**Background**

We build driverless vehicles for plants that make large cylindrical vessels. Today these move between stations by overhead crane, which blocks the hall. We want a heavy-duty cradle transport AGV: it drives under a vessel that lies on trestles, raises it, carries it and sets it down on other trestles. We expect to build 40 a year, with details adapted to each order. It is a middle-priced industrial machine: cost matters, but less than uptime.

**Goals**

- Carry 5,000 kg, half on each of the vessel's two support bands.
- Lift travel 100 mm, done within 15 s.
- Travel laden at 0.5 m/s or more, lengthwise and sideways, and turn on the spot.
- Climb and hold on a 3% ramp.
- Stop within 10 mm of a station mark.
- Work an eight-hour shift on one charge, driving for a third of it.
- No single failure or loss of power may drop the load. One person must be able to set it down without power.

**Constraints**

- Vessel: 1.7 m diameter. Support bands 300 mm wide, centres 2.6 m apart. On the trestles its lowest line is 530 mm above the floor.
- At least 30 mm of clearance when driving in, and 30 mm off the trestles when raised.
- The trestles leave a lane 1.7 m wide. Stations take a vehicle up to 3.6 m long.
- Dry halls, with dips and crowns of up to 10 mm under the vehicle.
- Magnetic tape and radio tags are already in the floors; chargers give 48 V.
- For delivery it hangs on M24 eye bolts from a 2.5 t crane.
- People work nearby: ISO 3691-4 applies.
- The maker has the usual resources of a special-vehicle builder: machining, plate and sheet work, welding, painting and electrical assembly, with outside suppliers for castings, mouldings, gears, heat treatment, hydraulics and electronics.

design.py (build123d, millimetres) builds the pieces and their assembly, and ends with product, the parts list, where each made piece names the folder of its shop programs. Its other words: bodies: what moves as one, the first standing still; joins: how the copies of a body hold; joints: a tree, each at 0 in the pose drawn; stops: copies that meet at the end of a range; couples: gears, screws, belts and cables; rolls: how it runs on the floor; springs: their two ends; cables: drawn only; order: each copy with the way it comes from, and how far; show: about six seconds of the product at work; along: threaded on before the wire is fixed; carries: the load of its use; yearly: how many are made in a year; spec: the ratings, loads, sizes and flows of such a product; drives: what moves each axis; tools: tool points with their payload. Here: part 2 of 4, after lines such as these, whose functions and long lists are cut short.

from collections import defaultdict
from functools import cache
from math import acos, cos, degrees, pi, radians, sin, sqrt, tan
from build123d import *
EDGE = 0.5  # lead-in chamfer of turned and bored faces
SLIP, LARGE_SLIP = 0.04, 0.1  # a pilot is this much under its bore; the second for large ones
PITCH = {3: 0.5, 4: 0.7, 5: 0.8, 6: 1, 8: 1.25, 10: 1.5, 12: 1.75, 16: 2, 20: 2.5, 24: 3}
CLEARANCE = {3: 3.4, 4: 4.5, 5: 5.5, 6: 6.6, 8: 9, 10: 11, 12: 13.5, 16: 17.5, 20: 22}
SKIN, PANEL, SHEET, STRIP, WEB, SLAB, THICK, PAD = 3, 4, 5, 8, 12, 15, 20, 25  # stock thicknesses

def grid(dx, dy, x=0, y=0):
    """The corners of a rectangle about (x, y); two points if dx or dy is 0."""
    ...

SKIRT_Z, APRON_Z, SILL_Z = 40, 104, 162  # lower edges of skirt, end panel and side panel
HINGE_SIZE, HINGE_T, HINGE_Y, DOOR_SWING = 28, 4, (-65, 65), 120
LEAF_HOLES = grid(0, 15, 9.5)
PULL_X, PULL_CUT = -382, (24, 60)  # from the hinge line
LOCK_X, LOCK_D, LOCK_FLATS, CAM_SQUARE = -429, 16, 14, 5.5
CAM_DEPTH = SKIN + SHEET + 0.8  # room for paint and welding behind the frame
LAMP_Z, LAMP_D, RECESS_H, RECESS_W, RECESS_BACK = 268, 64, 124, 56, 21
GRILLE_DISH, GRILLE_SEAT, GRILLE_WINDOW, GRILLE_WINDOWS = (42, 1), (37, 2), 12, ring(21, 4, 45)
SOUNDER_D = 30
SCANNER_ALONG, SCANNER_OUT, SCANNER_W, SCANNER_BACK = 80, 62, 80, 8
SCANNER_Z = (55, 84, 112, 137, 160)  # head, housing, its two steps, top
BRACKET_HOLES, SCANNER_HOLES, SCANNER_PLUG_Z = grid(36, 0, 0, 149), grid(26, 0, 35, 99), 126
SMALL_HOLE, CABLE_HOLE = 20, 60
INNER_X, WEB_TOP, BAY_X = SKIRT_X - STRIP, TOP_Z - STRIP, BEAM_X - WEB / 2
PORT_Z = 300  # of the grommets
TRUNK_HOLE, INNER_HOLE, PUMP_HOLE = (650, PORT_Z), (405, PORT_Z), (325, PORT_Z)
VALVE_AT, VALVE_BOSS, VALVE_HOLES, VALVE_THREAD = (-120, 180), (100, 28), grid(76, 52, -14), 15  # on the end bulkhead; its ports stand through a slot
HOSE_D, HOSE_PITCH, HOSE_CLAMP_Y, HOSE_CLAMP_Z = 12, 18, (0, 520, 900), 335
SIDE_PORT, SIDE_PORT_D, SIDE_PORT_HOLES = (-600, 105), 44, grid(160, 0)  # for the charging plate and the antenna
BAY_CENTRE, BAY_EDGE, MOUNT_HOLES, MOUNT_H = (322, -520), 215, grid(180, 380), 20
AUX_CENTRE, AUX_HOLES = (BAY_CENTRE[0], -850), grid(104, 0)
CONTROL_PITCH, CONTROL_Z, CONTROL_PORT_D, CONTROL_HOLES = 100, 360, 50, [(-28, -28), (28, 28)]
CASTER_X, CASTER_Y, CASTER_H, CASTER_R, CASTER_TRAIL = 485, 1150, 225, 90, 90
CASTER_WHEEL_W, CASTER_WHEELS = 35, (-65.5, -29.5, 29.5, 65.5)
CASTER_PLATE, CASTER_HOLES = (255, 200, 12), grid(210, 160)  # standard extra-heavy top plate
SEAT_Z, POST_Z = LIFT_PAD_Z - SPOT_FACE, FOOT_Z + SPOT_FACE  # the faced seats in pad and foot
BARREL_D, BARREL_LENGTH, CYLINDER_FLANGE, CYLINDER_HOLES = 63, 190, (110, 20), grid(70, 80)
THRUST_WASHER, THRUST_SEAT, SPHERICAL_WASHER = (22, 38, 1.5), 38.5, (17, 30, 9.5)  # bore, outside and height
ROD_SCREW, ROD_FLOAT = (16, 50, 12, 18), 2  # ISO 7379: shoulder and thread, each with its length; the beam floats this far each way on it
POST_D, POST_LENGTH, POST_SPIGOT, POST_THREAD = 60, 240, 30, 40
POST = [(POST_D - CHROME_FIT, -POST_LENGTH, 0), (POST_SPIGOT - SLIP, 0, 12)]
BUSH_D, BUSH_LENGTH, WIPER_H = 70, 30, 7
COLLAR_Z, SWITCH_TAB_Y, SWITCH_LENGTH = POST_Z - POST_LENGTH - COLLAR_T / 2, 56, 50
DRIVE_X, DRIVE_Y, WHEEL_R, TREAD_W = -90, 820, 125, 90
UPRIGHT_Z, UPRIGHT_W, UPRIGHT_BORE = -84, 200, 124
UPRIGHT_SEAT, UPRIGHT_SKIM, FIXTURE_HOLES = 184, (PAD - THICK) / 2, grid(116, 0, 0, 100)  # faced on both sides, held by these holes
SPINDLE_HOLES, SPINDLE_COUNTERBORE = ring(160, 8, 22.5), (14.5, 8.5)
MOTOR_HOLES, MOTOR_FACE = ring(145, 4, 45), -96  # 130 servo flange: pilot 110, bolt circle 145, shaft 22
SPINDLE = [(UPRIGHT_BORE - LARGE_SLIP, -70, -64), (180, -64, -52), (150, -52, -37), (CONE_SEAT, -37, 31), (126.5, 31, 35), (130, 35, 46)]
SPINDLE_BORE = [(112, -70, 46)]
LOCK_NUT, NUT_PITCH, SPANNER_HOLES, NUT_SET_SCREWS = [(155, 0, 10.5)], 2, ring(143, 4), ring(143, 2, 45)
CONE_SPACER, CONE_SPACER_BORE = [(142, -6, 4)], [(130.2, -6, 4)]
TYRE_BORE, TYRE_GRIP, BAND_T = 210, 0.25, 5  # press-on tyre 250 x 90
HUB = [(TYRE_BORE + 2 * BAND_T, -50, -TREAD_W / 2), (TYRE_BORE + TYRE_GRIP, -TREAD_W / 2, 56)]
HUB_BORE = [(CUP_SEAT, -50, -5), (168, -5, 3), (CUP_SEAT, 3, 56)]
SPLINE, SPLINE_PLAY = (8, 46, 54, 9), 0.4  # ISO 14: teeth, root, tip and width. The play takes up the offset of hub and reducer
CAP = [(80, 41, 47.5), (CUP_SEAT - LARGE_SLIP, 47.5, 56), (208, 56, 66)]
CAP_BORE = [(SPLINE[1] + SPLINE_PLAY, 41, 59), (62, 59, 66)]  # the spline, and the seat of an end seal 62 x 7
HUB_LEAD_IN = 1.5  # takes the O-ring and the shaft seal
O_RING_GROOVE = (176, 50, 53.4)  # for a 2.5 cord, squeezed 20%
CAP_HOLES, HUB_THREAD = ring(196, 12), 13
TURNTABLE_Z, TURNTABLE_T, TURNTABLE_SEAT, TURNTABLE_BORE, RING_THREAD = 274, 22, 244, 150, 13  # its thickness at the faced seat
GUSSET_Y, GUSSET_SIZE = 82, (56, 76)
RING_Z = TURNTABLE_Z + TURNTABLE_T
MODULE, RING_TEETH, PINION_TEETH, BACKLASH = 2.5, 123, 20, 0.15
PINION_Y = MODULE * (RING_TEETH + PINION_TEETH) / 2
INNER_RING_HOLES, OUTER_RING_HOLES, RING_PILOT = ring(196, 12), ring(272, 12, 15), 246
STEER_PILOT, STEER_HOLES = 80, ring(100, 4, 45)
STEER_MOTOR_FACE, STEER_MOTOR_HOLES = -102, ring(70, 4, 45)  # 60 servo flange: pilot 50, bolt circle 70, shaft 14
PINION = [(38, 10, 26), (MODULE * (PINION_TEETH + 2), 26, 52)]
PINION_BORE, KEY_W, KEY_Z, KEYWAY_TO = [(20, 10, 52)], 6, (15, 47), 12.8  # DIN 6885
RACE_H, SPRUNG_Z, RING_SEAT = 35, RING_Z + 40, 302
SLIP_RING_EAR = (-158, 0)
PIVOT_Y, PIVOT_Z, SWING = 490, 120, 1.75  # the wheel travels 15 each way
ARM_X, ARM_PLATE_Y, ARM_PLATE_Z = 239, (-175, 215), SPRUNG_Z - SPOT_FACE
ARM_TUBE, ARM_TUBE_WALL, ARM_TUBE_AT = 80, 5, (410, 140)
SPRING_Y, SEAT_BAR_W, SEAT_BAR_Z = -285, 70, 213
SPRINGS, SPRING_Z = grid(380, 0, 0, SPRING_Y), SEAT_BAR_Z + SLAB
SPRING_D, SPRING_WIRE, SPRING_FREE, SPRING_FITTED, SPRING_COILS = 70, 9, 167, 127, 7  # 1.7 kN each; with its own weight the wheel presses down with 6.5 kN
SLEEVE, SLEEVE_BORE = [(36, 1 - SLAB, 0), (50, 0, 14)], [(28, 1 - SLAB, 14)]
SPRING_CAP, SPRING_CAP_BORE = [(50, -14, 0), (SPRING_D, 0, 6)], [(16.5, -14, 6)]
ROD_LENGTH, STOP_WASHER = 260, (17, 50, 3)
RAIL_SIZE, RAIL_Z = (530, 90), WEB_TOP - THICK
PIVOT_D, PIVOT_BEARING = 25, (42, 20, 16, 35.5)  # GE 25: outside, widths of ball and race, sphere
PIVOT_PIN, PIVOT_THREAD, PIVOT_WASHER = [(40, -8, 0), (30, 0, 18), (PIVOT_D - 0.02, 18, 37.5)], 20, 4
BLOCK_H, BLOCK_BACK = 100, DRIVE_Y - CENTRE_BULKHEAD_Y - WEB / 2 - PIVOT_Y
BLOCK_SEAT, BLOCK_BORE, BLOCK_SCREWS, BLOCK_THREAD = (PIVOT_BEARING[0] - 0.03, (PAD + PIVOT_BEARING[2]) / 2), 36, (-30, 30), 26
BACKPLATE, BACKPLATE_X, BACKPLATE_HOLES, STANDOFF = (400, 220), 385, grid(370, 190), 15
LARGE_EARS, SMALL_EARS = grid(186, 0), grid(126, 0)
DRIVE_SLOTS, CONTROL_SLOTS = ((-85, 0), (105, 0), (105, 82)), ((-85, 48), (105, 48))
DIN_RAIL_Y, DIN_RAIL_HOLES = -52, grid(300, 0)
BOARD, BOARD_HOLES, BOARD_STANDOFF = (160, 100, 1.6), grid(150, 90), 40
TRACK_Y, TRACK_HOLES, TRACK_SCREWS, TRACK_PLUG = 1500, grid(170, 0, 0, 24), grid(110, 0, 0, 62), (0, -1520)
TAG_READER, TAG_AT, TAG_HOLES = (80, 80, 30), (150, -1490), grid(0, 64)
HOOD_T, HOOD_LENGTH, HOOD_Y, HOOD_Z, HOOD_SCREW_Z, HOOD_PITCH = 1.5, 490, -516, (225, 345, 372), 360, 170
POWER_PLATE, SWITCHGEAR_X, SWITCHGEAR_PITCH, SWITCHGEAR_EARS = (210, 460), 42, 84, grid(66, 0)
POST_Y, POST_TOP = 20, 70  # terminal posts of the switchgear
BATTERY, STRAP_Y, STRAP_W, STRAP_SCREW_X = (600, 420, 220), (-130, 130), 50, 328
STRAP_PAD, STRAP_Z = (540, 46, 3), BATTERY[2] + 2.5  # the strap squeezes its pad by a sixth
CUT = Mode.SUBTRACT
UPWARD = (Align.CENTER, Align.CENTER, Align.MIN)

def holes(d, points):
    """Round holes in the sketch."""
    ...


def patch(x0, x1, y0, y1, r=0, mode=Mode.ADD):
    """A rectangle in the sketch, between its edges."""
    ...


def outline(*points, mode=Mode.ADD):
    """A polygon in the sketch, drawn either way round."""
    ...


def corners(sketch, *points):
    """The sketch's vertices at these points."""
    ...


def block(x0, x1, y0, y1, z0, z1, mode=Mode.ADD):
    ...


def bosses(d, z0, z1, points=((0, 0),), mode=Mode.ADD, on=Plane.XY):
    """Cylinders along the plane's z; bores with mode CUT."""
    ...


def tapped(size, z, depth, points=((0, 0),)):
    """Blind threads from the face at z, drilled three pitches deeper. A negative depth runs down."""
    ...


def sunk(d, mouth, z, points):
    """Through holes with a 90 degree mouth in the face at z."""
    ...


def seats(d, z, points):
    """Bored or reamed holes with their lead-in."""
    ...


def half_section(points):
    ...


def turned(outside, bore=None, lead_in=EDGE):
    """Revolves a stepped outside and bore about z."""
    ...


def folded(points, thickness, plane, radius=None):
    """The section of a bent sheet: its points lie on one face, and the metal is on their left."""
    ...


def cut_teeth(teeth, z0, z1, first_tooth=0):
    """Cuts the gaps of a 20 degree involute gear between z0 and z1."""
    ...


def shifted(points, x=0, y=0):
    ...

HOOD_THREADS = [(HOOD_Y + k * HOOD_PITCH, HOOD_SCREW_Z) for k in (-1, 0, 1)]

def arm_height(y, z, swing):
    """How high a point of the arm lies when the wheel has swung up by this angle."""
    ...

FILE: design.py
@cache
def make_arm_cheek():
    """Its belly clears the traction motor. At full bump its nose lies flat on the drive rail."""
    tip, heel, low, high = SPRING_Y - SEAT_BAR_W / 2, SPRING_Y + SEAT_BAR_W / 2, SEAT_BAR_Z - 6, ARM_PLATE_Z + SLAB + 8
    nose = lambda y: (y, 2 * RAIL_Z - arm_height(y, RAIL_Z, SWING))
    with BuildPart() as cheek:
        with BuildSketch() as sketch:
            belly = [(-160, 258), (150, 258)]
            outline(nose(tip), (tip, low), (heel + 8, low), *belly, (350, PIVOT_Z - 35), (PIVOT_Y + 40, PIVOT_Z - 35), (PIVOT_Y + 40, PIVOT_Z + 45),
                    (ARM_PLATE_Y[1] + 45, high), (ARM_PLATE_Y[0] - 25, high), nose(heel))
            fillet(corners(sketch, *belly), 60)
            holes(PIVOT_PIN[1][0] + 0.3, [(PIVOT_Y, PIVOT_Z)])
        extrude(amount=WEB)
    return cheek.part


@cache
def make_arm_tube():
    """Ties the cheeks against twisting when the wheel pulls sideways."""
    with BuildPart() as tube:
        with BuildSketch(Plane.YZ):
            RectangleRounded(ARM_TUBE, ARM_TUBE, 2 * ARM_TUBE_WALL)
            RectangleRounded(ARM_TUBE - 2 * ARM_TUBE_WALL, ARM_TUBE - 2 * ARM_TUBE_WALL, ARM_TUBE_WALL, mode=CUT)
        extrude(amount=ARM_X, both=True)
    return tube.part


@cache
def make_seat_bar():
    with BuildPart() as bar:
        with BuildSketch():
            patch(-ARM_X, ARM_X, SPRING_Y - SEAT_BAR_W / 2, SPRING_Y + SEAT_BAR_W / 2)
            holes(SLEEVE[0][0] + 0.3, SPRINGS)
        extrude(amount=SLAB)
    return bar.part


@cache
def make_seat_sleeve():
    """Centres the spring's lower end, and swings freely round the rod."""
    with BuildPart() as sleeve:
        turned(SLEEVE, SLEEVE_BORE)
    return sleeve.part


@cache
def make_spring_cap():
    with BuildPart() as cap:
        turned(SPRING_CAP, SPRING_CAP_BORE)
    return cap.part


@cache
def make_pivot_pin():
    with BuildPart() as pin:
        turned(PIVOT_PIN)
        tapped(10, PIVOT_PIN[-1][2], -PIVOT_THREAD)
    return pin.part


BLOCK_FACE = Plane((BLOCK_BACK, 0, PAD / 2), (0, 1, 0), (1, 0, 0))


@cache
def make_pivot_block():
    """Its back is screwed to the centre bulkhead. The shoulder behind the bearing takes the arm's side thrust."""
    seat, depth = BLOCK_SEAT
    with BuildPart() as pivot:
        with BuildSketch() as sketch:
            patch(-BLOCK_H / 2, BLOCK_BACK, -BLOCK_H / 2, BLOCK_H / 2)
            fillet(sketch.vertices().group_by(Axis.X)[0], 35)
            holes(BLOCK_BORE, [(0, 0)])
        extrude(amount=PAD)
        with Locations((0, 0, PAD)):
            CounterSinkHole(seat / 2, seat / 2 + EDGE, depth, 90)
        screws = [(y, 0) for y in BLOCK_SCREWS]
        bosses(12, -BLOCK_THREAD, 0, screws, CUT, BLOCK_FACE)
        bosses(10.3, -BLOCK_THREAD - 3 * PITCH[12], 0, screws, CUT, BLOCK_FACE)
    return pivot.part


@cache
def make_suspension_spring():
    with BuildPart() as spring:
        bosses(SPRING_D, 0, SPRING_FITTED)
        bosses(SPRING_D - 2 * SPRING_WIRE, 0, SPRING_FITTED, mode=CUT)
    return spring.part


@cache
def make_turntable():
    """The slewing ring's seat is faced flat after welding."""
    nose = PINION_Y + 49
    with BuildPart() as plate:
        with BuildSketch() as sketch:
            outline((150, -115), (-70, -115), (-118, -60), (-118, 70), (-50, 150), (-50, nose), (50, nose), (50, 150), (150, 115))
            fillet(sketch.vertices(), 14)
            holes(TURNTABLE_BORE + 0.5, [(0, 0)])
            holes(6, shifted(STEER_HOLES, 0, PINION_Y))
        extrude(amount=PAD)
        bosses(TURNTABLE_SEAT, TURNTABLE_T, PAD, mode=CUT)
        tapped(10, TURNTABLE_T, -RING_THREAD, INNER_RING_HOLES)
        seats(STEER_PILOT, PAD, [(0, PINION_Y)])
    return plate.part


@cache
def make_upright():
    """Carries the spindle on one face and the reducer and motor on the other, which is up here."""
    top, low = TURNTABLE_Z - WHEEL_R, -UPRIGHT_SEAT / 2 + 2
    with BuildPart() as plate:
        with BuildSketch() as sketch:
            patch(-UPRIGHT_W / 2, UPRIGHT_W / 2, low, top)
            fillet(sketch.vertices().group_by(Axis.Y)[0], 60)
            patch(-36, 36, top - 36, top + 20, 10, CUT)  # the motor's cables pass here
            holes(CLEARANCE[8], SPINDLE_HOLES + FIXTURE_HOLES)
            holes(8, MOTOR_HOLES)
        extrude(amount=PAD)
        for z in (0, PAD - UPRIGHT_SKIM):
            bosses(UPRIGHT_SEAT, z, z + UPRIGHT_SKIM, mode=CUT)
        bosses(UPRIGHT_BORE, 0, PAD, mode=CUT)
        chamfer(plate.edges().filter_by(GeomType.CIRCLE).filter_by(lambda edge: edge.radius == UPRIGHT_BORE / 2), EDGE)
        bosses(SPINDLE_COUNTERBORE[0], PAD - UPRIGHT_SKIM - SPINDLE_COUNTERBORE[1], PAD, SPINDLE_HOLES, CUT)
    return plate.part


@cache
def make_gusset():
    run, drop = GUSSET_SIZE
    with BuildPart() as gusset:
        with BuildSketch():
            outline((10, 0), (run, 0), (run, -12), (12, -drop), (0, -drop), (0, -10))
        extrude(amount=WEB)
    return gusset.part


@cache
def make_spindle():
    """Hollow, for the reducer. Its end has an M130 x 2 thread for the lock nut."""
    with BuildPart() as spindle:
        turned(SPINDLE, SPINDLE_BORE)
        bosses(8, *SPINDLE[1][1:], SPINDLE_HOLES, CUT)
    return spindle.part


@cache
def make_lock_nut():
    """M130 x 2, half as thick as a stock nut. A pin spanner tightens it on the cones and their spacer, and two set screws lock it."""
    _, z0, z1 = LOCK_NUT[0]
    with BuildPart() as nut:
        turned(LOCK_NUT)
        bosses(SPINDLE[-1][0], z0, z1, mode=CUT)
        bosses(6, z0, z1, SPANNER_HOLES, CUT)
        bosses(5, z0, z1, NUT_SET_SCREWS, CUT)
    return nut.part


@cache
def make_cone_spacer():
    """Ground to the length that leaves the pair of bearings 0.03 of end play."""
    with BuildPart() as spacer:
        turned(CONE_SPACER, CONE_SPACER_BORE)
    return spacer.part


@cache
def make_hub():
    with BuildPart() as hub:
        turned(HUB, HUB_BORE, HUB_LEAD_IN)
        tapped(6, HUB[-1][2], -HUB_THREAD, CAP_HOLES)
    return hub.part


def spline(z0, z1, play, mode):
    """The straight-sided teeth of the reducer's shaft, or their ways in the cap."""
    teeth, _, tip, width = SPLINE
    with BuildSketch(Plane.XY.offset(z0)) as sketch:
        with PolarLocations(0, teeth // 2, angular_range=180):
            Rectangle(tip + play, width + play)
    extrude(sketch.sketch, z1 - z0, mode=mode)


@cache
def make_drive_cap():
    """Takes the torque, and nothing else, from the reducer's splined shaft to the hub."""
    d, z0, z1 = O_RING_GROOVE
    with BuildPart() as cap:
        turned(CAP, CAP_BORE)
        revolve(half_section([(d / 2, z0), (d, z0), (d, z1), (d / 2, z1)]), Axis.Z, mode=CUT)
        spline(*CAP_BORE[0][1:], SPLINE_PLAY, CUT)
        bosses(CLEARANCE[6], *CAP[2][1:], CAP_HOLES, CUT)
    return cap.part


@cache
def make_pinion():
    _, z0, z1 = PINION[1]
    with BuildPart() as pinion:
        turned(PINION, PINION_BORE)
        cut_teeth(PINION_TEETH, z0, z1)
        block(0, KEYWAY_TO, -KEY_W / 2, KEY_W / 2, PINION[0][1], z1, CUT)
    return pinion.part


# ---------------------------------------------------------------- Carriers of the electrics


def ear_threads(slots):
    return shifted(LARGE_EARS, *slots[0]) + [p for slot in slots[1:] for p in shifted(SMALL_EARS, *slot)]


@cache
def make_drive_backplate():
    with BuildPart() as plate:
        with BuildSketch():
            RectangleRounded(*BACKPLATE, 8)
            holes(CLEARANCE[6], BACKPLATE_HOLES)
            holes(4, ear_threads(DRIVE_SLOTS))
        extrude(amount=PANEL)
    return plate.part


@cache
def make_control_backplate():
    with BuildPart() as plate:
        with BuildSketch():
            RectangleRounded(*BACKPLATE, 8)
            holes(CLEARANCE[6], BACKPLATE_HOLES)
            holes(4, ear_threads(CONTROL_SLOTS))
            holes(4, shifted(DIN_RAIL_HOLES, 0, DIN_RAIL_Y))
        extrude(amount=PANEL)
    return plate.part


# The first row runs from the battery to the drives and the pump; the second holds the minus block and the branches.
SWITCHGEAR_ROWS = (("Main fuse", "Contactor", "Contactor", "Drive fuses", "Contactor"), ("Bus block", "Branch fuses", "Precharge unit", "Contactor", "Output module"))
SWITCHGEAR = [(piece, x, (2 - k) * SWITCHGEAR_PITCH) for row, x in zip(SWITCHGEAR_ROWS, (SWITCHGEAR_X, -SWITCHGEAR_X)) for k, piece in enumerate(row)]
SWITCHGEAR_THREADS = [p for _, x, y in SWITCHGEAR for p in shifted(SWITCHGEAR_EARS, x, y)]
LINK_HOLES = grid(0, SWITCHGEAR_PITCH - 2 * POST_Y)


@cache
def make_power_plate():
    with BuildPart() as plate:
        with BuildSketch():
            RectangleRounded(*POWER_PLATE, 8)
            holes(CLEARANCE[8], MOUNT_HOLES)
            holes(4, SWITCHGEAR_THREADS)
        extrude(amount=PANEL)
    return plate.part


@cache
def make_bus_link():
    with BuildPart() as link:
        with BuildSketch():
            SlotCenterPoint((0, 0), LINK_HOLES[1], 20)
            holes(CLEARANCE[8], LINK_HOLES)
        extrude(amount=SKIN)
    return link.part


@cache
def make_switchgear_hood():
    """Hangs on the main beam. What falls through the grip slots stays off the switchgear."""
    low, roof, high = HOOD_Z
    with BuildPart() as hood:
        section = [(BAY_X - HOOD_T, high), (BAY_X - HOOD_T, roof), (BAY_EDGE - 8, roof), (BAY_EDGE - 8, low)]
        extrude(folded(section, HOOD_T, Plane.XZ.offset(-HOOD_Y)), HOOD_LENGTH / 2, both=True)
        bosses(CLEARANCE[6], BAY_X - HOOD_T, BAY_X, HOOD_THREADS, CUT, Plane.YZ)
    return hood.part


@cache
def make_battery_strap():
    foot, leg, top = STRAP_SCREW_X + 15, BATTERY[0] / 2 + SKIN, STRAP_Z
    with BuildPart() as strap:
        extrude(folded([(-foot, 0), (-leg, 0), (-leg, top), (leg, top), (leg, 0), (foot, 0)], SKIN, Plane.XZ), STRAP_W / 2, both=True)
        bosses(CLEARANCE[8], 0, SKIN, grid(2 * STRAP_SCREW_X, 0), CUT)
    return strap.part


@cache
def make_track_bracket():
    """The slots set the sensor's height over the tape."""
    with BuildPart() as bracket:
        extrude(folded([(38, APRON_Z), (-SKIN, APRON_Z), (-SKIN, SKIRT_Z + 4)], SKIN, Plane.YZ), 100, both=True)
        bosses(CLEARANCE[5], APRON_Z - SKIN, APRON_Z, TRACK_HOLES, CUT)
        with BuildSketch(Plane.XZ):
            with Locations(*TRACK_SCREWS):
                SlotOverall(18, CLEARANCE[5], rotation=90)
        extrude(amount=SKIN, mode=CUT)
    return bracket.part


@cache
def make_io_board():
    with BuildPart() as board:
        with BuildSketch():
            Rectangle(*BOARD[:2])
            holes(3.2, BOARD_HOLES)
        extrude(amount=BOARD[2])
    return board.part


# ---------------------------------------------------------------- Standard parts

CAP_HEAD = {3: 5.5, 4: 7, 5: 8.5, 6: 10, 8: 13, 10: 16, 12: 18, 16: 24, 20: 30}


def hexagon(across, z0, z1, mode=Mode.ADD):
    with BuildSketch(Plane.XY.offset(z0)) as sketch:
        RegularPolygon(across / 2, 6, major_radius=False)
    extrude(sketch.sketch, z1 - z0, mode=mode)


@cache
def make_cap_screw(d, length):
    with BuildPart() as screw:
        bosses(d, -length, 0)
        bosses(CAP_HEAD[d], 0, d)
        hexagon(0.8 * d, 0.45 * d, d, CUT)
    return screw.part


@cache
def make_button_screw(d, length):
    with BuildPart() as screw:
        revolve(half_section([(0, -length), (d / 2, -length), (d / 2, 0), (0.95 * d, 0), (0.86 * d, 0.22 * d), (0.39 * d, 0.55 * d), (0, 0.55 * d)]), Axis.Z)
        hexagon(0.6 * d, 0.2 * d, 0.55 * d, CUT)
    return screw.part


@cache
def make_sunk_screw(d, length):
    with BuildPart() as screw:
        revolve(half_section([(0, -length), (d / 2, -length), (d / 2, -0.62 * d), (1.12 * d, 0), (0, 0)]), Axis.Z)
        hexagon(0.66 * d, -0.4 * d, 0, CUT)
    return screw.part


@cache
def make_set_screw(d, length):
    with BuildPart() as screw:
        bosses(d, -length, 0)
        chamfer(screw.edges().sort_by(Axis.Z)[0], 0.12 * d)
        hexagon(d / 2, -0.6 * d, 0, CUT)
    return screw.part


@cache
def make_shoulder_screw():
    """Its shoulder ends on z = 0."""
    d, length, size, thread_length = ROD_SCREW
    with BuildPart() as screw:
        bosses(size, -thread_length, 0)
        bosses(d - 0.02, 0, length)
        turned([(24, length, length + 11)])
        hexagon(d / 2, length + 5, length + 11, CUT)
    return screw.part


@cache
def make_washer(bore, d, thickness):
    with BuildPart() as washer:
        bosses(d, 0, thickness)
        bosses(bore, 0, thickness, mode=CUT)
    return washer.part


@cache
def make_nut(d, across, height):
    with BuildPart() as nut:
        hexagon(across, 0, height)
        bosses(d, 0, height, mode=CUT)
    return nut.part


@cache
def make_locking_nut():
    """M16, with a nylon insert."""
    with BuildPart() as nut:
        hexagon(24, 0, 14.8)
        bosses(22.6, 14.8, 19.6)
        bosses(16, 0, 19.6, mode=CUT)
    return nut.part


@cache
def make_spring_rod():
    with BuildPart() as rod:
        turned([(16, -ROD_LENGTH, 0)])
    return rod.part


@cache
def make_weld_nut():
    with BuildPart() as nut:
        bosses(18.5, 0, 1)
        hexagon(10, 1, 6)
        bosses(6, 0, 6, mode=CUT)
    return nut.part


@cache
def make_dowel(d, length):
    with BuildPart() as dowel:
        bosses(d, 0, length)
        chamfer(dowel.edges().filter_by(GeomType.CIRCLE), d / 10)
    return dowel.part


@cache
def make_standoff(d, across, length, thread):
    with BuildPart() as standoff:
        hexagon(across, 0, length)
        bosses(d, -thread, 0)
        bosses(d, length - thread, length, mode=CUT)
    return standoff.part


@cache
def make_rubber_mount():
    with BuildPart() as mount:
        bosses(30, 0, MOUNT_H)
        bosses(8, -8, 0)
        bosses(8, MOUNT_H - 11, MOUNT_H, mode=CUT)
    return mount.part


@cache
def make_grommet(hole, wall):
    with BuildPart() as grommet:
        turned([(hole + 1.6, -2, 0), (hole, 0, wall), (hole + 6, wall, wall + 2)], [(0.8 * hole, -2, wall + 2)])
    return grommet.part


@cache
def make_eye_plug():
    with BuildPart() as plug:
        turned([(24, -14, 0), (28, 0, SHEET + 3)])
        hexagon(10, 2, SHEET + 3, CUT)
    return plug.part


@cache
def make_key():
    with BuildPart() as key:
        with BuildSketch(Plane.YZ.offset(PINION_BORE[0][0] / 2 - 3.5)):
            with Locations((0, sum(KEY_Z) / 2)):
                SlotOverall(KEY_Z[1] - KEY_Z[0], KEY_W, rotation=90)
        extrude(amount=KEY_W)
    return key.part


# ---------------------------------------------------------------- Bought units: door gear, lamps and sensors

KNUCKLE = Plane.XZ.shift_origin((0, 0, HINGE_T))


def leaf():
    """The plate of one hinge leaf, on +x."""
    block(HINGE_T, HINGE_SIZE / 2, -HINGE_SIZE / 2, HINGE_SIZE / 2, 0, HINGE_T)
    sunk(CLEARANCE[3], 6.72, HINGE_T, LEAF_HOLES)


@cache
def make_fixed_leaf():
    """With the pin, and the lug that ends the door's swing."""
    stop = radians(180 - DOOR_SWING)
    with BuildPart() as hinge:
        leaf()
        for side in (-1, 1):
            block(0, HINGE_T, side * 7, side * HINGE_SIZE / 2, 0.2, HINGE_T)
            bosses(7.6, side * 7, side * HINGE_SIZE / 2, on=KNUCKLE)
        bosses(3, -7, 7, on=KNUCKLE)
        with BuildSketch(KNUCKLE):
            outline((HINGE_T, 0), (8, 0), (7 * cos(stop), 7 * sin(stop)), (4.7 * cos(stop), 4.7 * sin(stop)))
        extrude(amount=3, both=True)
    return hinge.part


@cache
def make_door_leaf():
    with BuildPart() as hinge:
        leaf()
        block(0, HINGE_T, -6.9, 6.9, 0.2, HINGE_T)
        bosses(7.6, -6.9, 6.9, on=KNUCKLE)
        bosses(3.1, -6.9, 6.9, mode=CUT, on=KNUCKLE)
    return hinge.part


@cache
def make_door_pull():
    w, h = PULL_CUT[0] / 2 - 0.1, PULL_CUT[1] / 2 - 0.1
    with BuildPart() as pull:
        with BuildSketch():
            RectangleRounded(29, 66, 2)
        extrude(amount=2)
        with BuildSketch():
            RectangleRounded(2 * w, 2 * h, 1.5)
        extrude(amount=-16)
        with BuildSketch(Plane.XZ):
            for side in (-1, 1):
                outline((side * w, -SKIN), (side * (w + 0.6), -SKIN), (side * w, -SKIN - 4))
        extrude(amount=8, both=True)
        block(-w + 1.5, w - 1.5, -h + 1.5, h - 1.5, -14.5, 2, CUT)
    return pull.part


def lock_sector(start, end, r, z0, z1, mode):
    revolve(half_section([(0, z0), (r, z0), (r, z1), (0, z1)]).rotate(Axis.Z, start), Axis.Z, end - start, mode=mode)


@cache
def make_lock_housing():
    with BuildPart() as housing:
        bosses(LOCK_D, -CAM_DEPTH + 0.2, 0)
        block(-LOCK_D, LOCK_D, -LOCK_FLATS / 2, LOCK_FLATS / 2, -CAM_DEPTH, 0, Mode.INTERSECT)
        revolve(half_section([(0, 0), (10.5, 0), (10.5, 2), (8, 5), (0, 5)]), Axis.Z)
        bosses(9.1, -CAM_DEPTH, 5, mode=CUT)
        bosses(12.1, 3, 5, mode=CUT)
        lock_sector(0, 130, 7, 0.5, 2.5, CUT)
    return housing.part


@cache
def make_lock_plug():
    with BuildPart() as plug:
        bosses(9, -CAM_DEPTH, 3.05)
        bosses(12, 3.05, 5)
        lock_sector(0, 40, 6.9, 0.6, 2.4, Mode.ADD)
        block(-CAM_SQUARE / 2, CAM_SQUARE / 2, -CAM_SQUARE / 2, CAM_SQUARE / 2, -CAM_DEPTH - SKIN + 0.2, -CAM_DEPTH)
        bosses(4, -CAM_DEPTH - SKIN, -2, mode=CUT)
        block(-0.7, 0.7, -3.5, 3.5, 1, 5, CUT)
    return plug.part


@cache
def make_lamp_base():
    with BuildPart() as base:
        turned([(16, -12, 0), (LAMP_D + 3, 0, 6)])
    return base.part


@cache
def make_lamp_dome():
    with BuildPart() as dome:
        bosses(LAMP_D, 6, 10 + LAMP_D / 2)
        fillet(dome.edges().sort_by(Axis.Z)[-1], LAMP_D / 2 - 0.5)
    return dome.part


@cache
def make_stop_button():
    with BuildPart() as button:
        turned([(22, -34, 0), (26, 0, 3), (18, 3, 20)])
    return button.part


@cache
def make_stop_cap():
    with BuildPart() as cap:
        bosses(29, 20, 31)
        fillet(cap.edges().sort_by(Axis.Z)[-1], 6)
    return cap.part


@cache
def make_sounder():
    with BuildPart() as sounder:
        turned([(SOUNDER_D, -22, 0), (GRILLE_SEAT[0] - 1, 0, GRILLE_SEAT[1])])
    return sounder.part


SCANNER_PLAN = Plane((0, 0, SCANNER_OUT), (1, 0, 0), (0, 1, 0))  # z up, -y outward


def scanner_front(mode, r):
    """The dark, stepped front of the scanner's housing."""
    _, low, first, second, _ = SCANNER_Z
    with BuildSketch(SCANNER_PLAN.offset(low)) as lower:
        Circle(r)
        patch(-r, r, 0, r, mode=CUT)
    with BuildSketch(SCANNER_PLAN.offset(first)) as upper:
        Circle(r)
        patch(-27, 27, -r, 0, mode=Mode.INTERSECT)
    extrude(lower.sketch, first - low, mode=mode)
    extrude(upper.sketch, second - first, mode=mode)


@cache
def make_scanner_housing():
    half = SCANNER_W / 2
    with BuildPart() as housing:
        block(-half, half, SCANNER_Z[1], SCANNER_Z[4], SCANNER_BACK, SCANNER_OUT)
        bosses(SCANNER_W, SCANNER_Z[1], SCANNER_Z[4], on=SCANNER_PLAN)
        fillet(housing.faces().sort_by(Axis.Y)[-1].edges(), 4)
        scanner_front(CUT, half + 1)
        for side in (-1, 1):
            bosses(4, side * half, side * (half - 8), SCANNER_HOLES, CUT, Plane.ZY)
        bosses(14, SCANNER_BACK - 4, SCANNER_BACK, [(0, SCANNER_PLUG_Z)])
    return housing.part


@cache
def make_scanner_head():
    bottom, neck = SCANNER_Z[:2]
    with BuildPart() as head:
        scanner_front(Mode.ADD, SCANNER_W / 2 - 1)
        optics = half_section([(0, bottom), (36, bottom), (36, bottom + 6), (27, neck - 5), (27, neck), (0, neck)])
        revolve(optics.moved(SCANNER_PLAN.location), Axis(SCANNER_PLAN.origin, SCANNER_PLAN.z_dir))
    return head.part


@cache
def make_proximity_switch():
    """Its sensing face is on z = 0."""
    with BuildPart() as switch:
        turned([(12, 0, SWITCH_LENGTH - 10), (10, SWITCH_LENGTH - 10, SWITCH_LENGTH)])
    return switch.part


@cache
def make_track_sensor():
    # Under each end, behind the skirt
    y = TRACK_PLUG[1] + TRACK_Y
    with BuildPart() as sensor:
        block(-90, 90, -SKIN - 32, -SKIN, SKIRT_Z + 6, SKIRT_Z + 36)
        fillet(sensor.edges().filter_by(Axis.Z), 3)
        bosses(5, SKIN, SKIN + 10, TRACK_SCREWS, CUT, Plane.XZ)
        bosses(12, SKIRT_Z + 36, SKIRT_Z + 48, [(0, y)])
    return sensor.part


TAG_PLUG_H = 10


@cache
def make_tag_reader():
    # Under each end floor: it reads the tags that mark stations, branches and the charger
    width, length, height = TAG_READER
    with BuildPart() as reader:
        with BuildSketch():
            RectangleRounded(width, length, 6)
            holes(CLEARANCE[5], TAG_HOLES)
        extrude(amount=-height)
        bosses(SMALL_HOLE + 6, -3, 0, mode=CUT)
        bosses(12, -3, TAG_PLUG_H)
    return reader.part


# ---------------------------------------------------------------- Bought units: running gear

CASTER_AXLE = Plane((0, CASTER_TRAIL, CASTER_R), (0, 1, 0), (1, 0, 0))
SWIVEL_Z = CASTER_H - CASTER_PLATE[2]


@cache
def make_caster_plate():
    with BuildPart() as plate:
        with BuildSketch(Plane.XY.offset(SWIVEL_Z)):
            RectangleRounded(*CASTER_PLATE[:2], 15)
            holes(CLEARANCE[16], CASTER_HOLES)
        extrude(amount=CASTER_PLATE[2])
        bosses(90, SWIVEL_Z - 10, SWIVEL_Z)
        bosses(126, SWIVEL_Z - 20, SWIVEL_Z - 10)
    return plate.part


CASTER_HUB_W = CASTER_WHEEL_W - 8

@cache
def make_caster_fork():
    head, end = SWIVEL_Z - 30, CASTER_WHEELS[-1] + CASTER_WHEEL_W / 2
    with BuildPart() as fork:
        bosses(170, head, SWIVEL_Z - 0.05)
        bosses(90.1, SWIVEL_Z - 10, SWIVEL_Z, mode=CUT)
        bosses(126.1, SWIVEL_Z - 20.05, SWIVEL_Z - 9.95, mode=CUT)
        with BuildSketch(Plane.YZ) as web:
            outline((-75, head), (CASTER_TRAIL - 18, CASTER_R - 36), (CASTER_TRAIL + 44, CASTER_R - 36), (82, head))
            fillet(web.vertices().group_by(Axis.Y)[0], 24)
        extrude(amount=10, both=True)
        bosses(48, -end, end, on=CASTER_AXLE)
        for x in CASTER_WHEELS:
            bosses(48, x - CASTER_HUB_W / 2 - 0.1, x + CASTER_HUB_W / 2 + 0.1, mode=CUT, on=CASTER_AXLE)
        bosses(34.95, -end, end, on=CASTER_AXLE)
    return fork.part


@cache
def make_caster_wheel():
    with BuildPart() as wheel:
        bosses(2 * CASTER_R, -CASTER_WHEEL_W / 2, CASTER_WHEEL_W / 2)
        fillet(wheel.edges().filter_by(GeomType.CIRCLE), 3)
        bosses(35, -CASTER_WHEEL_W / 2, CASTER_WHEEL_W / 2, mode=CUT)
        for side in (-1, 1):
            bosses(144, side * CASTER_HUB_W / 2, side * CASTER_WHEEL_W / 2, mode=CUT)
    return wheel.part


@cache
def make_tyre_band():
    with BuildPart() as band:
        turned([(TYRE_BORE + 2 * BAND_T, -TREAD_W / 2, TREAD_W / 2)], [(TYRE_BORE, -TREAD_W / 2, TREAD_W / 2)], HUB_LEAD_IN)
    return band.part


@cache
def make_tread():
    with BuildPart() as tread:
        bosses(2 * WHEEL_R, -TREAD_W / 2, TREAD_W / 2)
        fillet(tread.edges().filter_by(GeomType.CIRCLE), 5)
        bosses(TYRE_BORE + 2 * BAND_T, -TREAD_W / 2, TREAD_W / 2, mode=CUT)
    return tread.part


@cache
def make_end_seal():
    d, z0, z1 = CAP_BORE[1]
    with BuildPart() as seal:
        turned([(d + 0.3, z0, z1)])  # DIN 3760 oversize
        bosses(d - 6, z0, z1 - 2, mode=CUT)
    return seal.part


@cache
def make_pivot_ball():
    _, width, _, sphere = PIVOT_BEARING
    with BuildPart() as ball:
        Sphere(sphere / 2)
        Box(sphere, sphere, width, mode=Mode.INTERSECT)
        Hole(PIVOT_D / 2)
    return ball.part


@cache
def make_pivot_race():
    d, _, width, sphere = PIVOT_BEARING
    with BuildPart() as race:
        turned([(d, -width / 2, width / 2)])
        Sphere(sphere / 2 + 0.03, mode=CUT)
    return race.part


@cache
def make_bearing_cup():
    """32926 taper roller bearing, 130 x 180 x 32, from the face that bears on the hub's shoulder."""
    with BuildPart() as cup:
        revolve(half_section([(80, 0), (88.5, 0), (90, 1.5), (90, 25), (85.5, 25)]), Axis.Z)
    return cup.part


@cache
def make_bearing_cone():
    with BuildPart() as cone:
        revolve(half_section([(65, 1), (80.14, 1), (85.46, 25), (75, 28), (75, 32), (66.5, 32), (65, 30.5)]), Axis.Z)
    return cone.part


@cache
def make_shaft_seal():
    with BuildPart() as seal:
        revolve(half_section([(90, 0), (90, 12), (87, 12), (87, 3), (79, 3), (78, 10), (76, 10), (75, 8), (76.5, 0)]), Axis.Z)
    return seal.part


@cache
def make_o_ring():
    with BuildPart() as o_ring:
        Torus((O_RING_GROOVE[0] + HUB_BORE[-1][0]) / 4, 1.25)
    return o_ring.part


def servo_flange(size, across_corners, z0, z1, holes_d=0, points=()):
    """A square with its corners cut off, as motors and reducers have it."""
    with BuildSketch(Plane.XY.offset(z0)) as sketch:
        Rectangle(size, size)
        Rectangle(across_corners, across_corners, rotation=45, mode=Mode.INTERSECT)
        if points:
            holes(holes_d, points)
    extrude(sketch.sketch, z1 - z0)


@cache
def make_wheel_reducer():
    with BuildPart() as case:
        servo_flange(130, 165, MOTOR_FACE, UPRIGHT_Z, CLEARANCE[8], MOTOR_HOLES)
        turned([(UPRIGHT_BORE - LARGE_SLIP, UPRIGHT_Z, UPRIGHT_Z + 6), (110, UPRIGHT_Z + 6, 40)])
        for d, z0, z1 in ((110, MOTOR_FACE, MOTOR_FACE + 5), (44.1, MOTOR_FACE, -40), (62.1, -54.05, -40), (96.1, -40, 28), (84.1, 28, 40)):
            bosses(d, z0, z1, mode=CUT)
    return case.part


@cache
def make_wheel_reducer_input():
    with BuildPart() as sleeve:
        bosses(44, MOTOR_FACE + 8, -54)
        bosses(62, -54, -40.05)  # its bearing
        bosses(22, MOTOR_FACE + 8, -44, mode=CUT)
        block(0, 13.8, -3, 3, MOTOR_FACE + 8, -44, CUT)
    return sleeve.part


@cache
def make_wheel_reducer_output():
    _, root, tip, _ = SPLINE
    end = CAP_BORE[0][2] - 1
    with BuildPart() as carrier:
        spline(40, end, 0, Mode.ADD)
        bosses(tip, 40, end, mode=Mode.INTERSECT)
        bosses(root, 40, end)
        bosses(84, 27.95, 40)
        bosses(96, -39.95, 27.95)
    return carrier.part


# Plugs of the traction motor, in the frame of its flange: they face the wheel.
POWER_PLUG, BRAKE_PLUG, ENCODER_PLUG = (0, 77, -92), (-20, 72, -138), (20, 72, -176)


def motor_plug(at, width, base):
    x, y, z = at
    block(x - width / 2, x + width / 2, base, y + width / 2, z - 16, z)


@cache
def make_traction_motor():
    """Its flange face is on z = 0."""
    with BuildPart() as stator:
        servo_flange(130, 165, -12, 0, CLEARANCE[8], MOTOR_HOLES)
        servo_flange(130, 126, -130, -12)
        bosses(110 - SLIP, 0, 4)
        motor_plug(POWER_PLUG, 22, 60)
        for d, z0, z1 in ((22.1, -130, 4), (72, -115, -20)):
            bosses(d, z0, z1, mode=CUT)
    return stator.part


@cache
def make_traction_rotor():
    with BuildPart() as rotor:
        bosses(22, -130, 50)
        block(7.5, 13.5, -3, 3, 10, 46)  # the shaft comes with its key
        bosses(71, -114.95, -20.05)
        bosses(14, -186, -130)
        bosses(96, -152, -144)  # brake disc
    return rotor.part


@cache
def make_traction_brake():
    with BuildPart() as brake:
        bosses(120, -172, -130)
        motor_plug(BRAKE_PLUG, 10, 50)
        bosses(22.1, -172, -130, mode=CUT)
        bosses(98, -152.2, -143.8, mode=CUT)
    return brake.part


@cache
def make_traction_encoder():
    with BuildPart() as encoder:
        bosses(70, -196, -172)
        motor_plug(ENCODER_PLUG, 12, 20)
        bosses(14.1, -187, -172, mode=CUT)
    return encoder.part


@cache
def make_steering_reducer():
    """Its mounting face is on z = 0."""
    with BuildPart() as case:
        servo_flange(90, 118, -10, 0, CLEARANCE[6], STEER_HOLES)
        turned([(80, -78, -10)])
        turned([(STEER_PILOT - SLIP, 0, 4)])
        servo_flange(62, 82, STEER_MOTOR_FACE, -78)
        for d, z0, z1 in ((50, STEER_MOTOR_FACE, STEER_MOTOR_FACE + 4), (28.1, STEER_MOTOR_FACE, -68), (42.1, -77.05, -68), (64.1, -68, -20), (25.1, -20, 4)):
            bosses(d, z0, z1, mode=CUT)
        bosses(5, STEER_MOTOR_FACE, STEER_MOTOR_FACE + 12, STEER_MOTOR_HOLES, CUT)
    return case.part


@cache
def make_steering_reducer_input():
    with BuildPart() as sleeve:
        bosses(28, STEER_MOTOR_FACE + 6, -77)
        bosses(42, -77, -68.05)  # its bearing
        bosses(14, STEER_MOTOR_FACE + 6, -71, mode=CUT)
        block(0, 9.3, -2.5, 2.5, STEER_MOTOR_FACE + 6, -71, CUT)
    return sleeve.part


SHAFT_END = PINION[1][2] - 0.5


@cache
def make_steering_reducer_output():
    key = make_key()
    with BuildPart() as shaft:
        turned([(64, -67.95, -20.05), (25, -20.05, PINION[0][1]), (PINION_BORE[0][0] - 0.02, PINION[0][1], SHAFT_END)])
        add(key, mode=CUT)
        bosses(8, SHAFT_END - 17, SHAFT_END, mode=CUT)
    return shaft.part


STEERING_PLUGS = ((-42, 0, -30), (-42, 0, -80))  # power and encoder


@cache
def make_steering_motor():
    with BuildPart() as stator:
        servo_flange(60, 80, -7, 0, CLEARANCE[5], STEER_MOTOR_HOLES)
        servo_flange(60, 59, -100, -7)
        bosses(50 - SLIP, 0, 3)
        for x, y, z in STEERING_PLUGS:
            block(x, -28, y - 8, y + 8, z - 8, z + 8)
        for d, z0, z1 in ((14.1, -90, 3), (33, -68, -12)):
            bosses(d, z0, z1, mode=CUT)
    return stator.part


@cache
def make_steering_rotor():
    with BuildPart() as rotor:
        bosses(14, -89, 30)
        block(4, 9, -2.5, 2.5, 8, 28)  # the shaft comes with its key
        bosses(32, -67.95, -12.05)
    return rotor.part


def ball_track(gap, mode):
    """The row of balls between the slewing ring's races, as one ring."""
    revolve(half_section([(116 - 9 - gap, 20), (116, 11 - gap), (116 + 9 + gap, 20), (116, 29 + gap)]), Axis.Z, mode=mode)


@cache
def make_inner_race():
    with BuildPart() as race:
        turned([(TURNTABLE_BORE, -3, 0), (232, 0, RACE_H)], [(142, -3, RACE_H)])
        ball_track(0, Mode.ADD)
        bosses(CLEARANCE[10], 0, RACE_H, INNER_RING_HOLES, CUT)
    return race.part


@cache
def make_toothed_race():
    top = SPRUNG_Z - RING_Z
    with BuildPart() as race:
        bosses(MODULE * (RING_TEETH + 2), 5, 29)
        bosses(298, 29, top)
        bosses(RING_PILOT, top, top + 3)
        bosses(232.2, 0, top + 3, mode=CUT)
        ball_track(0.07, CUT)
        bosses(10, top - 24, top, OUTER_RING_HOLES, CUT)
        cut_teeth(RING_TEETH, 5, 29, 90 + 180 / RING_TEETH)
    return race.part


ROTOR_BOX, ROTOR_OUTLET_Z, ROTOR_SCREWS = 120, TURNTABLE_Z - 10, INNER_RING_HOLES[3::6]
STATOR_Z, STATOR_OUTLET = (RING_Z + RACE_H + 7, 402), (-70, 380)  # its cables leave toward the springs: y and z


@cache
def make_slip_ring_rotor():
    """In the drive module's frame. Its junction box hangs under the turntable, its flange bridges the inner race."""
    top, end = RING_Z + RACE_H, ROTOR_SCREWS[0][1] + 16
    with BuildPart() as rotor:
        with BuildSketch(Plane.XY.offset(top)) as flange:
            outline((-16, -end), (-60, 0), (-16, end), (16, end), (60, 0), (16, -end))
            fillet(flange.vertices(), 12)
            holes(CLEARANCE[10], ROTOR_SCREWS)
        extrude(amount=SHEET)
        servo_flange(ROTOR_BOX, 132, ROTOR_OUTLET_Z - 8, ROTOR_OUTLET_Z + 26)
        bosses(70, ROTOR_OUTLET_Z, STATOR_Z[1] - 6)
        bosses(90, STATOR_Z[0] + 6, STATOR_Z[1] - 12)
    return rotor.part


@cache
def make_slip_ring_stator():
    """The slot in its ear only keeps it from turning."""
    (low, high), (y, z), ear = STATOR_Z, STATOR_OUTLET, ARM_PLATE_Z + SLAB
    with BuildPart() as stator:
        with BuildSketch(Plane.XY.offset(ear)):
            patch(SLIP_RING_EAR[0] - 12, 0, -14, 14, 4)
            with Locations(SLIP_RING_EAR):
                SlotOverall(10, CLEARANCE[6], mode=CUT)
        extrude(amount=SKIN)
        turned([(120, low, high)])
        block(-26, 26, y, 0, z - 20, z + 20)
        bosses(70.1, low, high - 5.9, mode=CUT)
        bosses(90.1, low + 5.95, high - 11.95, mode=CUT)
    return stator.part


@cache
def make_guide_bush():
    with BuildPart() as bush:
        turned([(BUSH_D + 0.04, 0, BUSH_LENGTH)], [(POST_D, 0, BUSH_LENGTH)])
    return bush.part


@cache
def make_wiper():
    r, lip = BUSH_D / 2 + 0.04, POST[0][0] / 2
    with BuildPart() as wiper:
        revolve(half_section([(r, 0), (r, WIPER_H), (lip, WIPER_H), (lip, WIPER_H - 1), (lip + 2, 0)]), Axis.Z)
    return wiper.part


# ---------------------------------------------------------------- Bought units: hydraulics

ROD_END = POST_Z - THRUST_WASHER[2] - SPHERICAL_WASHER[2] - SEAT_Z
G14, G38, G_PITCH, PORT_DEPTH = 13.16, 16.66, 1.337, 12  # ISO 228 ports
BASE_PORT = Plane((-29, 0, 11 - BARREL_LENGTH), (0, -1, 0), (-1, 0, 0))  # z runs inboard from the flat on the barrel, y is up
HEAD_FACE, HEAD_PORTS = Plane((-CYLINDER_FLANGE[0] / 2, 0, CYLINDER_FLANGE[1] / 2), (0, -1, 0), (-1, 0, 0)), grid(50, 0)
UNION_LENGTH, BURST_BODY, HOSE_END_LENGTH = 10, 25, 40
VALVE_BLOCK, VALVE_PORTS, VALVE_KNOB, VALVE_COILS, VALVE_COIL_TOP = (120, 66, 40), [(-36, 0), (0, 0), (36, 0)], (-40, 0), [(-4, 0), (30, 0)], 82
VALVE_BACK = Plane((0, 0, -WEB), (1, 0, 0), (0, 0, -1))  # flush with the bulkhead's other face; the middle port is the inlet
VALVE_END, PRESSURE_TAPS, SENSOR_LENGTH = Plane((VALVE_BLOCK[0] / 2, 0, VALVE_BLOCK[2] / 2), (0, 1, 0), (1, 0, 0)), grid(36, 0), 46


@cache
def make_cylinder_barrel():
    """Hangs by its head flange, whose underside is on z = 0. Both ports in the flange lead to the rod's side."""
    size, thickness = CYLINDER_FLANGE
    with BuildPart() as barrel:
        servo_flange(size, 136, 0, thickness, CLEARANCE[10], CYLINDER_HOLES)
        turned([(BARREL_D - 1, -BARREL_LENGTH, -PAD), (BARREL_D - 0.1, -PAD, 0)])
        turned([(44, thickness, thickness + 3)])
        for d, z0, z1 in ((32.06, -30, thickness + 3), (50, -168, -28), (8, BASE_PORT.origin.Z, -168)):
            bosses(d, z0, z1, mode=CUT)
        for d, z0, z1 in ((26, 0, 5), (G38, -PORT_DEPTH, 0), (8, BASE_PORT.origin.X - 4, 0)):
            bosses(d, z0, z1, mode=CUT, on=BASE_PORT)
        bosses(G14, -PORT_DEPTH, 0, HEAD_PORTS, CUT, HEAD_FACE)
        bosses(6, -38, 0, HEAD_PORTS, CUT, HEAD_FACE)
        bosses(5, *(y for y, _ in HEAD_PORTS), [(-21, thickness / 2)], CUT, Plane.XZ)
        bosses(4, -30, thickness / 2, [(-21, 0)], CUT)
    return barrel.part


@cache
def make_cylinder_rod():
    with BuildPart() as rod:
        turned([(49.94, -166, -131), (32, -131, ROD_END)])
        bosses(ROD_SCREW[2], ROD_END - 20, ROD_END, mode=CUT)
    return rod.part


@cache
def make_port_plug():
    with BuildPart() as plug:
        turned([(G14, 2 - PORT_DEPTH, 0), (18, 0, 5)])
        hexagon(6, -1, 5, CUT)
    return plug.part


def hose_end(z):
    """The swivel nut and the crimped ferrule of a hose, on the union that ends at z, and the way through both."""
    hexagon(17, z, z + 15)
    bosses(16, z + 15, z + HOSE_END_LENGTH)
    bosses(5, -PORT_DEPTH, z + HOSE_END_LENGTH, mode=CUT)


@cache
def make_hose_union():
    with BuildPart() as union:
        bosses(G14, 2 - PORT_DEPTH, 0)
        bosses(20.6, 0, 2)  # bonded seal
        hexagon(19, 2, UNION_LENGTH)
        hose_end(UNION_LENGTH)
    return union.part


@cache
def make_burst_valve():
    """Screws into the cylinder's base port, and snaps shut if its hose bursts."""
    with BuildPart() as valve:
        bosses(G38, 1 - PORT_DEPTH, 0)
        hexagon(22, 0, BURST_BODY)
        hose_end(BURST_BODY)
    return valve.part


@cache
def make_holding_valve():
    """One for both cylinders of a beam, which so share their pressure. Oil passes in freely, and out only while both coils are on,
    or through a throttle while the knob is held turned. One tap is on the cylinders' side, the other between the poppets."""
    width, height, depth = VALVE_BLOCK
    with BuildPart() as valve:
        block(-width / 2, width / 2, -height / 2, height / 2, 0, depth)
        chamfer(valve.edges().filter_by(Axis.Z), 2)
        with BuildSketch():
            SlotOverall(*VALVE_BOSS)
        extrude(amount=-WEB)
        bosses(30, depth, VALVE_COIL_TOP, VALVE_COILS)
        bosses(14, depth, VALVE_COIL_TOP, [VALVE_KNOB])
        bosses(32, VALVE_COIL_TOP + 2, VALVE_COIL_TOP + 18, [VALVE_KNOB])
        bosses(8, VALVE_COIL_TOP, VALVE_COIL_TOP + 2, [VALVE_KNOB])
        bosses(6, 0, VALVE_THREAD, VALVE_HOLES, CUT)
        bosses(G14, -PORT_DEPTH, 0, VALVE_PORTS, CUT, VALVE_BACK)
        bosses(G14, -14, 0, PRESSURE_TAPS, CUT, VALVE_END)
        # The drillings are drawn open, without the cartridges in them
        bosses(6, -WEB - depth / 2, 0, VALVE_PORTS, CUT, VALVE_BACK)
        bosses(6, VALVE_PORTS[0][0], VALVE_PORTS[-1][0], [(0, depth / 2)], CUT, Plane.YZ)
        bosses(4, *(y for y, _ in PRESSURE_TAPS), [(VALVE_PORTS[-1][0], depth / 2)], CUT, Plane.XZ)
        bosses(4, VALVE_PORTS[-1][0] - width / 2, 0, PRESSURE_TAPS, CUT, VALVE_END)
    return valve.part


PUMP_PORTS, PUMP_PORT_TOP = [(48, -20), (15, -36), (15, -4)], 165  # to the flow divider; to the rod sides of the front and of the rear cylinders
PACK_VALVE, PUMP_POSTS, PUMP_POST_TOP = (-35, -20, 205), grid(36, 0, 0, -200), 155


@cache
def make_pump_manifold():
    """The power pack's base, gear pump, relief valves and 4/3 valve."""
    with BuildPart() as manifold:
        with BuildSketch():
            RectangleRounded(210, 420, 12)
            holes(CLEARANCE[8], MOUNT_HOLES)
        extrude(amount=SKIN)
        block(-65, 65, -50, 10, SKIN, 145)
        bosses(18, 145, PUMP_PORT_TOP, PUMP_PORTS)
        bosses(36, 145, PACK_VALVE[2], [PACK_VALVE[:2]])
    return manifold.part


@cache
def make_pump_motor():
    with BuildPart() as motor:
        bosses(114, 50, 230, [(0, 80)], on=Plane.XZ)
        fillet(motor.faces().sort_by(Axis.Y)[0].edges(), 10)
        bosses(12, 120, PUMP_POST_TOP, PUMP_POSTS)
    return motor.part


@cache
def make_oil_tank():
    with BuildPart() as tank:
        block(-78, 78, 10, 215, SKIN, 175)
        fillet(tank.edges().filter_by(Axis.Y), 18)
        bosses(40, 175, 197, [(-45, 130)])
    return tank.part


DIVIDER_PORTS, DIVIDER_TOP = [(0, y) for y in (-40, 0, 40)], 105  # to the front and to the rear lift, then the inlet


@cache
def make_flow_divider():
    with BuildPart() as divider:
        with BuildSketch():
            RectangleRounded(124, 40, 6)
            holes(CLEARANCE[6], AUX_HOLES)
        extrude(amount=SHEET)
        block(-40, 40, -60, 60, 0, 85)
        bosses(18, 85, DIVIDER_TOP, DIVIDER_PORTS)
    return divider.part


HOSE_X, HOSE_LEVELS, HOSE_CLAMP_H = INNER_HOLE[0], [PORT_Z + k * HOSE_PITCH / 2 for k in (-1, 1)], 60


@cache
def make_hose_clamp():
    """For two hoses, below its screw."""
    with BuildPart() as clamp:
        block(-15, 15, HOSE_LEVELS[0] - HOSE_CLAMP_Z - 11, 9, 0, HOSE_CLAMP_H)
        fillet(clamp.edges().filter_by(Axis.X).group_by(Axis.Z)[-1], 3)
        bosses(HOSE_D, -15, 15, [(z - HOSE_CLAMP_Z, BAY_X - HOSE_X) for z in HOSE_LEVELS], CUT, Plane.YZ)
        bosses(CLEARANCE[6], 0, HOSE_CLAMP_H, mode=CUT)
    return clamp.part


@cache
def make_pressure_sensor():
    with BuildPart() as sensor:
        turned([(G14, -11, 0), (22, 0, 36), (12, 36, SENSOR_LENGTH)])
        hexagon(22, 0, 8)
    return sensor.part


# ---------------------------------------------------------------- Bought units: electrics

# Cased units: width, height, depth and the number of sockets in the row on their face.
CASES = {"Traction drive": (170, 130, 58, 10), "Steering drive": (110, 100, 44, 6), "Brake relay": (100, 44, 36, 4), "Controller": (170, 80, 52, 6),
         "Radio": (110, 70, 30, 2), "Safety unit": (102, 84, 66, 6), "Terminal strip": (221, 56, 44, 13), "Converter": (80, 170, 45, 3)}
PLUG_H, RAIL_H = 8, 7.5


def sockets(case):
    """Where the cables leave the unit's plugs."""
    w, _, depth, count = CASES[case]
    return [((k + 0.5) * w / count - w / 2, 0, depth + PLUG_H) for k in range(count)]


def plugs(case):
    for x, y, z in sockets(case):
        block(x - 7, x + 7, y - 10, y + 10, z - PLUG_H, z)
        block(x - 2, x + 2, y + 10, y + 12, z - PLUG_H, z - 2)  # key


@cache
def make_cased_unit(case, ears, screw=4, fins=0):
    w, h, depth, _ = CASES[case]
    with BuildPart() as unit:
        with BuildSketch():
            RectangleRounded(2 * ears[1][0] + 14, 40, 4)
            holes(CLEARANCE[screw], ears)
        extrude(amount=SKIN)
        block(-w / 2, w / 2, -h / 2, h / 2, 0, depth)
        for k in range(fins):
            for side in (-1, 1):
                x = (k + 0.5) * w / fins - w / 2
                block(x - 3, x + 3, side * 22, side * h / 2, depth - 14, depth, CUT)
        plugs(case)
    return unit.part


@cache
def make_din_rail():
    """EN 60715 top-hat rail, 35 x 7.5."""
    with BuildPart() as rail:
        block(-165, 165, -13.5, 13.5, 0, RAIL_H)
        block(-165, 165, -17.5, 17.5, RAIL_H - 1, RAIL_H)
        block(-165, 165, -12.5, 12.5, 1, RAIL_H, CUT)
        bosses(CLEARANCE[4], 0, 1, DIN_RAIL_HOLES, CUT)
    return rail.part


@cache
def make_rail_unit(case):
    """Snaps over the rail's lips."""
    w, h, depth, _ = CASES[case]
    with BuildPart() as unit:
        block(-w / 2, w / 2, -h / 2, h / 2, RAIL_H, depth)
        with BuildSketch(Plane.YZ):
            for side in (-1, 1):
                outline(*((side * y, z) for y, z in ((17.55, RAIL_H), (17.55, RAIL_H - 1), (16.9, RAIL_H - 1), (17.55, 3), (19, 3), (19, RAIL_H))))
        extrude(amount=w / 2, both=True)
        plugs(case)
    return unit.part


TERMINAL_POSTS, BLOCK_POSTS, COIL_PLUG, MODULE_PLUGS = grid(0, 2 * POST_Y), grid(30, 0), (-19, 0), grid(30, 40)
CASE_TOP, COIL_TOP = POST_TOP - 18, POST_TOP - 12
SIDE_POSTS = {"Bus block": BLOCK_POSTS, "Drive fuses": BLOCK_POSTS, "Branch fuses": BLOCK_POSTS[:1]}


@cache
def make_switchgear(kind):
    """Fuse holders, contactor, precharge unit, bus block and output module share a footprint; all but the last have two M8 posts."""
    with BuildPart() as gear_unit:
        with BuildSketch():
            RectangleRounded(80, 24, 5)
            holes(CLEARANCE[4], SWITCHGEAR_EARS)
        extrude(amount=SKIN)
        if kind == "Contactor":
            with BuildSketch():
                SlotOverall(66, 52, rotation=90)
            extrude(amount=CASE_TOP)
        else:
            block(-25, 25, -32, 32, 0, CASE_TOP)
        if "fuse" in kind:
            block(-6, 6, -11, 11, CASE_TOP, POST_TOP - 4)
        if kind in ("Contactor", "Precharge unit"):
            bosses(8, CASE_TOP, COIL_TOP, [COIL_PLUG])
        if kind == "Output module":
            bosses(8, CASE_TOP, COIL_TOP, MODULE_PLUGS)
        else:
            bosses(14, CASE_TOP, POST_TOP, TERMINAL_POSTS + SIDE_POSTS.get(kind, []))
            bosses(8, POST_TOP - 12, POST_TOP, TERMINAL_POSTS, CUT)
    return gear_unit.part


CONTROL_FLANGE, CONTROL_BACK, ISOLATOR_STUDS = (72, 4), -50, grid(26, 0)


@cache
def make_control(kind):
    """A flanged unit in a port of the side plate: isolator, switch, display or socket. Its front stays inside the side panel."""
    size, thickness = CONTROL_FLANGE
    with BuildPart() as unit:
        with BuildSketch():
            RectangleRounded(size, size, 6)
            holes(CLEARANCE[5], CONTROL_HOLES)
        extrude(amount=thickness)
        turned([(CONTROL_PORT_D - 2, CONTROL_BACK + 12, 0)])
        bosses(16, CONTROL_BACK, CONTROL_BACK + 12, ISOLATOR_STUDS if kind == "Isolator" else [(0, 0)])
        if kind == "Display":
            block(-32, 32, -20, 20, thickness, 14)
            block(-28, 28, -16, 16, 13, 14, CUT)
        elif kind == "Socket":
            turned([(40, thickness, 22), (44, 22, 32)])  # with its cap
        else:
            turned([(44 if kind == "Isolator" else 30, thickness, 16)])
            block(*((-5, 5, -28, 28) if kind == "Isolator" else (-1.5, 1.5, -11, 11)), 16, 38)  # handle or key
    return unit.part


BATTERY_POSTS = [(-30, 190), (30, 190), (0, 150)]  # plus, minus and the protection's bus, on the left end: y and z


@cache
def make_battery():
    x, y, z = BATTERY[0] / 2, BATTERY[1] / 2, BATTERY[2]
    with BuildPart() as pack:
        block(-x, x, -y, y, 0, z)
        fillet(pack.edges().filter_by(Axis.Z), 12)
        for at in STRAP_Y:
            for side in (-1, 1):
                block(-x + 30, x - 30, at + side * (STRAP_W / 2 + 1), at + side * (STRAP_W / 2 + 10), z, z + 7)  # ribs that locate the straps
        for side in (-1, 1):
            block(side * 200, side * 216, -60, 60, z, z + 34)  # handles
            block(side * 200, side * 216, -48, 48, z, z + 24, CUT)
        bosses(18, -x - 16, -x, BATTERY_POSTS, on=Plane.YZ)
    return pack.part


@cache
def make_strap_pad():
    with BuildPart() as pad:
        Box(*STRAP_PAD, align=UPWARD)
    return pad.part


SIDE_UNIT_T, CHARGE_STUDS = 14, grid(0, 20)


def side_unit(height):
    """The body of a unit that is screwed over the port in the side skirt."""
    with BuildSketch() as sketch:
        RectangleRounded(184, height, 10)
        holes(CLEARANCE[6], SIDE_PORT_HOLES)
    extrude(sketch.sketch, SIDE_UNIT_T)
    bosses(SIDE_PORT_D - 1, -STRIP, 0)


@cache
def make_charge_contact():
    """A copper shoe, let into the plate, with its stud and nut behind."""
    with BuildPart() as contact:
        block(-65, 65, 6, 28, SIDE_UNIT_T - 3, SIDE_UNIT_T + 6)
        chamfer(contact.edges().filter_by(Axis.Y).group_by(Axis.Z)[-1], 4)
        bosses(7, -STRIP, SIDE_UNIT_T, CHARGE_STUDS[1:])
        bosses(12, -STRIP - 12, -STRIP, CHARGE_STUDS[1:])
    return contact.part


@cache
def make_charge_plate():
    contact = make_charge_contact()
    with BuildPart() as plate:
        side_unit(76)
        with PolarLocations(0, 2):
            add(contact, mode=CUT)
    return plate.part


@cache
def make_antenna():
    with BuildPart() as antenna:
        side_unit(56)
        bosses(10, -STRIP - 12, -STRIP)
    return antenna.part


# ---------------------------------------------------------------- Putting it together

UP, DOWN = Vector(0, 0, 1), Vector(0, 0, -1)
ENDS = {"front": Location(), "rear": Rot(0, 0, 180)}
OVER, FLIP = Rot(0, 180, 0), Rot(180, 0, 0)  # turned over about y, and about x

places, bodies, order = defaultdict(list), defaultdict(list, chassis=[]), []
joins, joints, stops, couples, springs, drives, wheels, tools = [], [], [], [], [], [], [], []
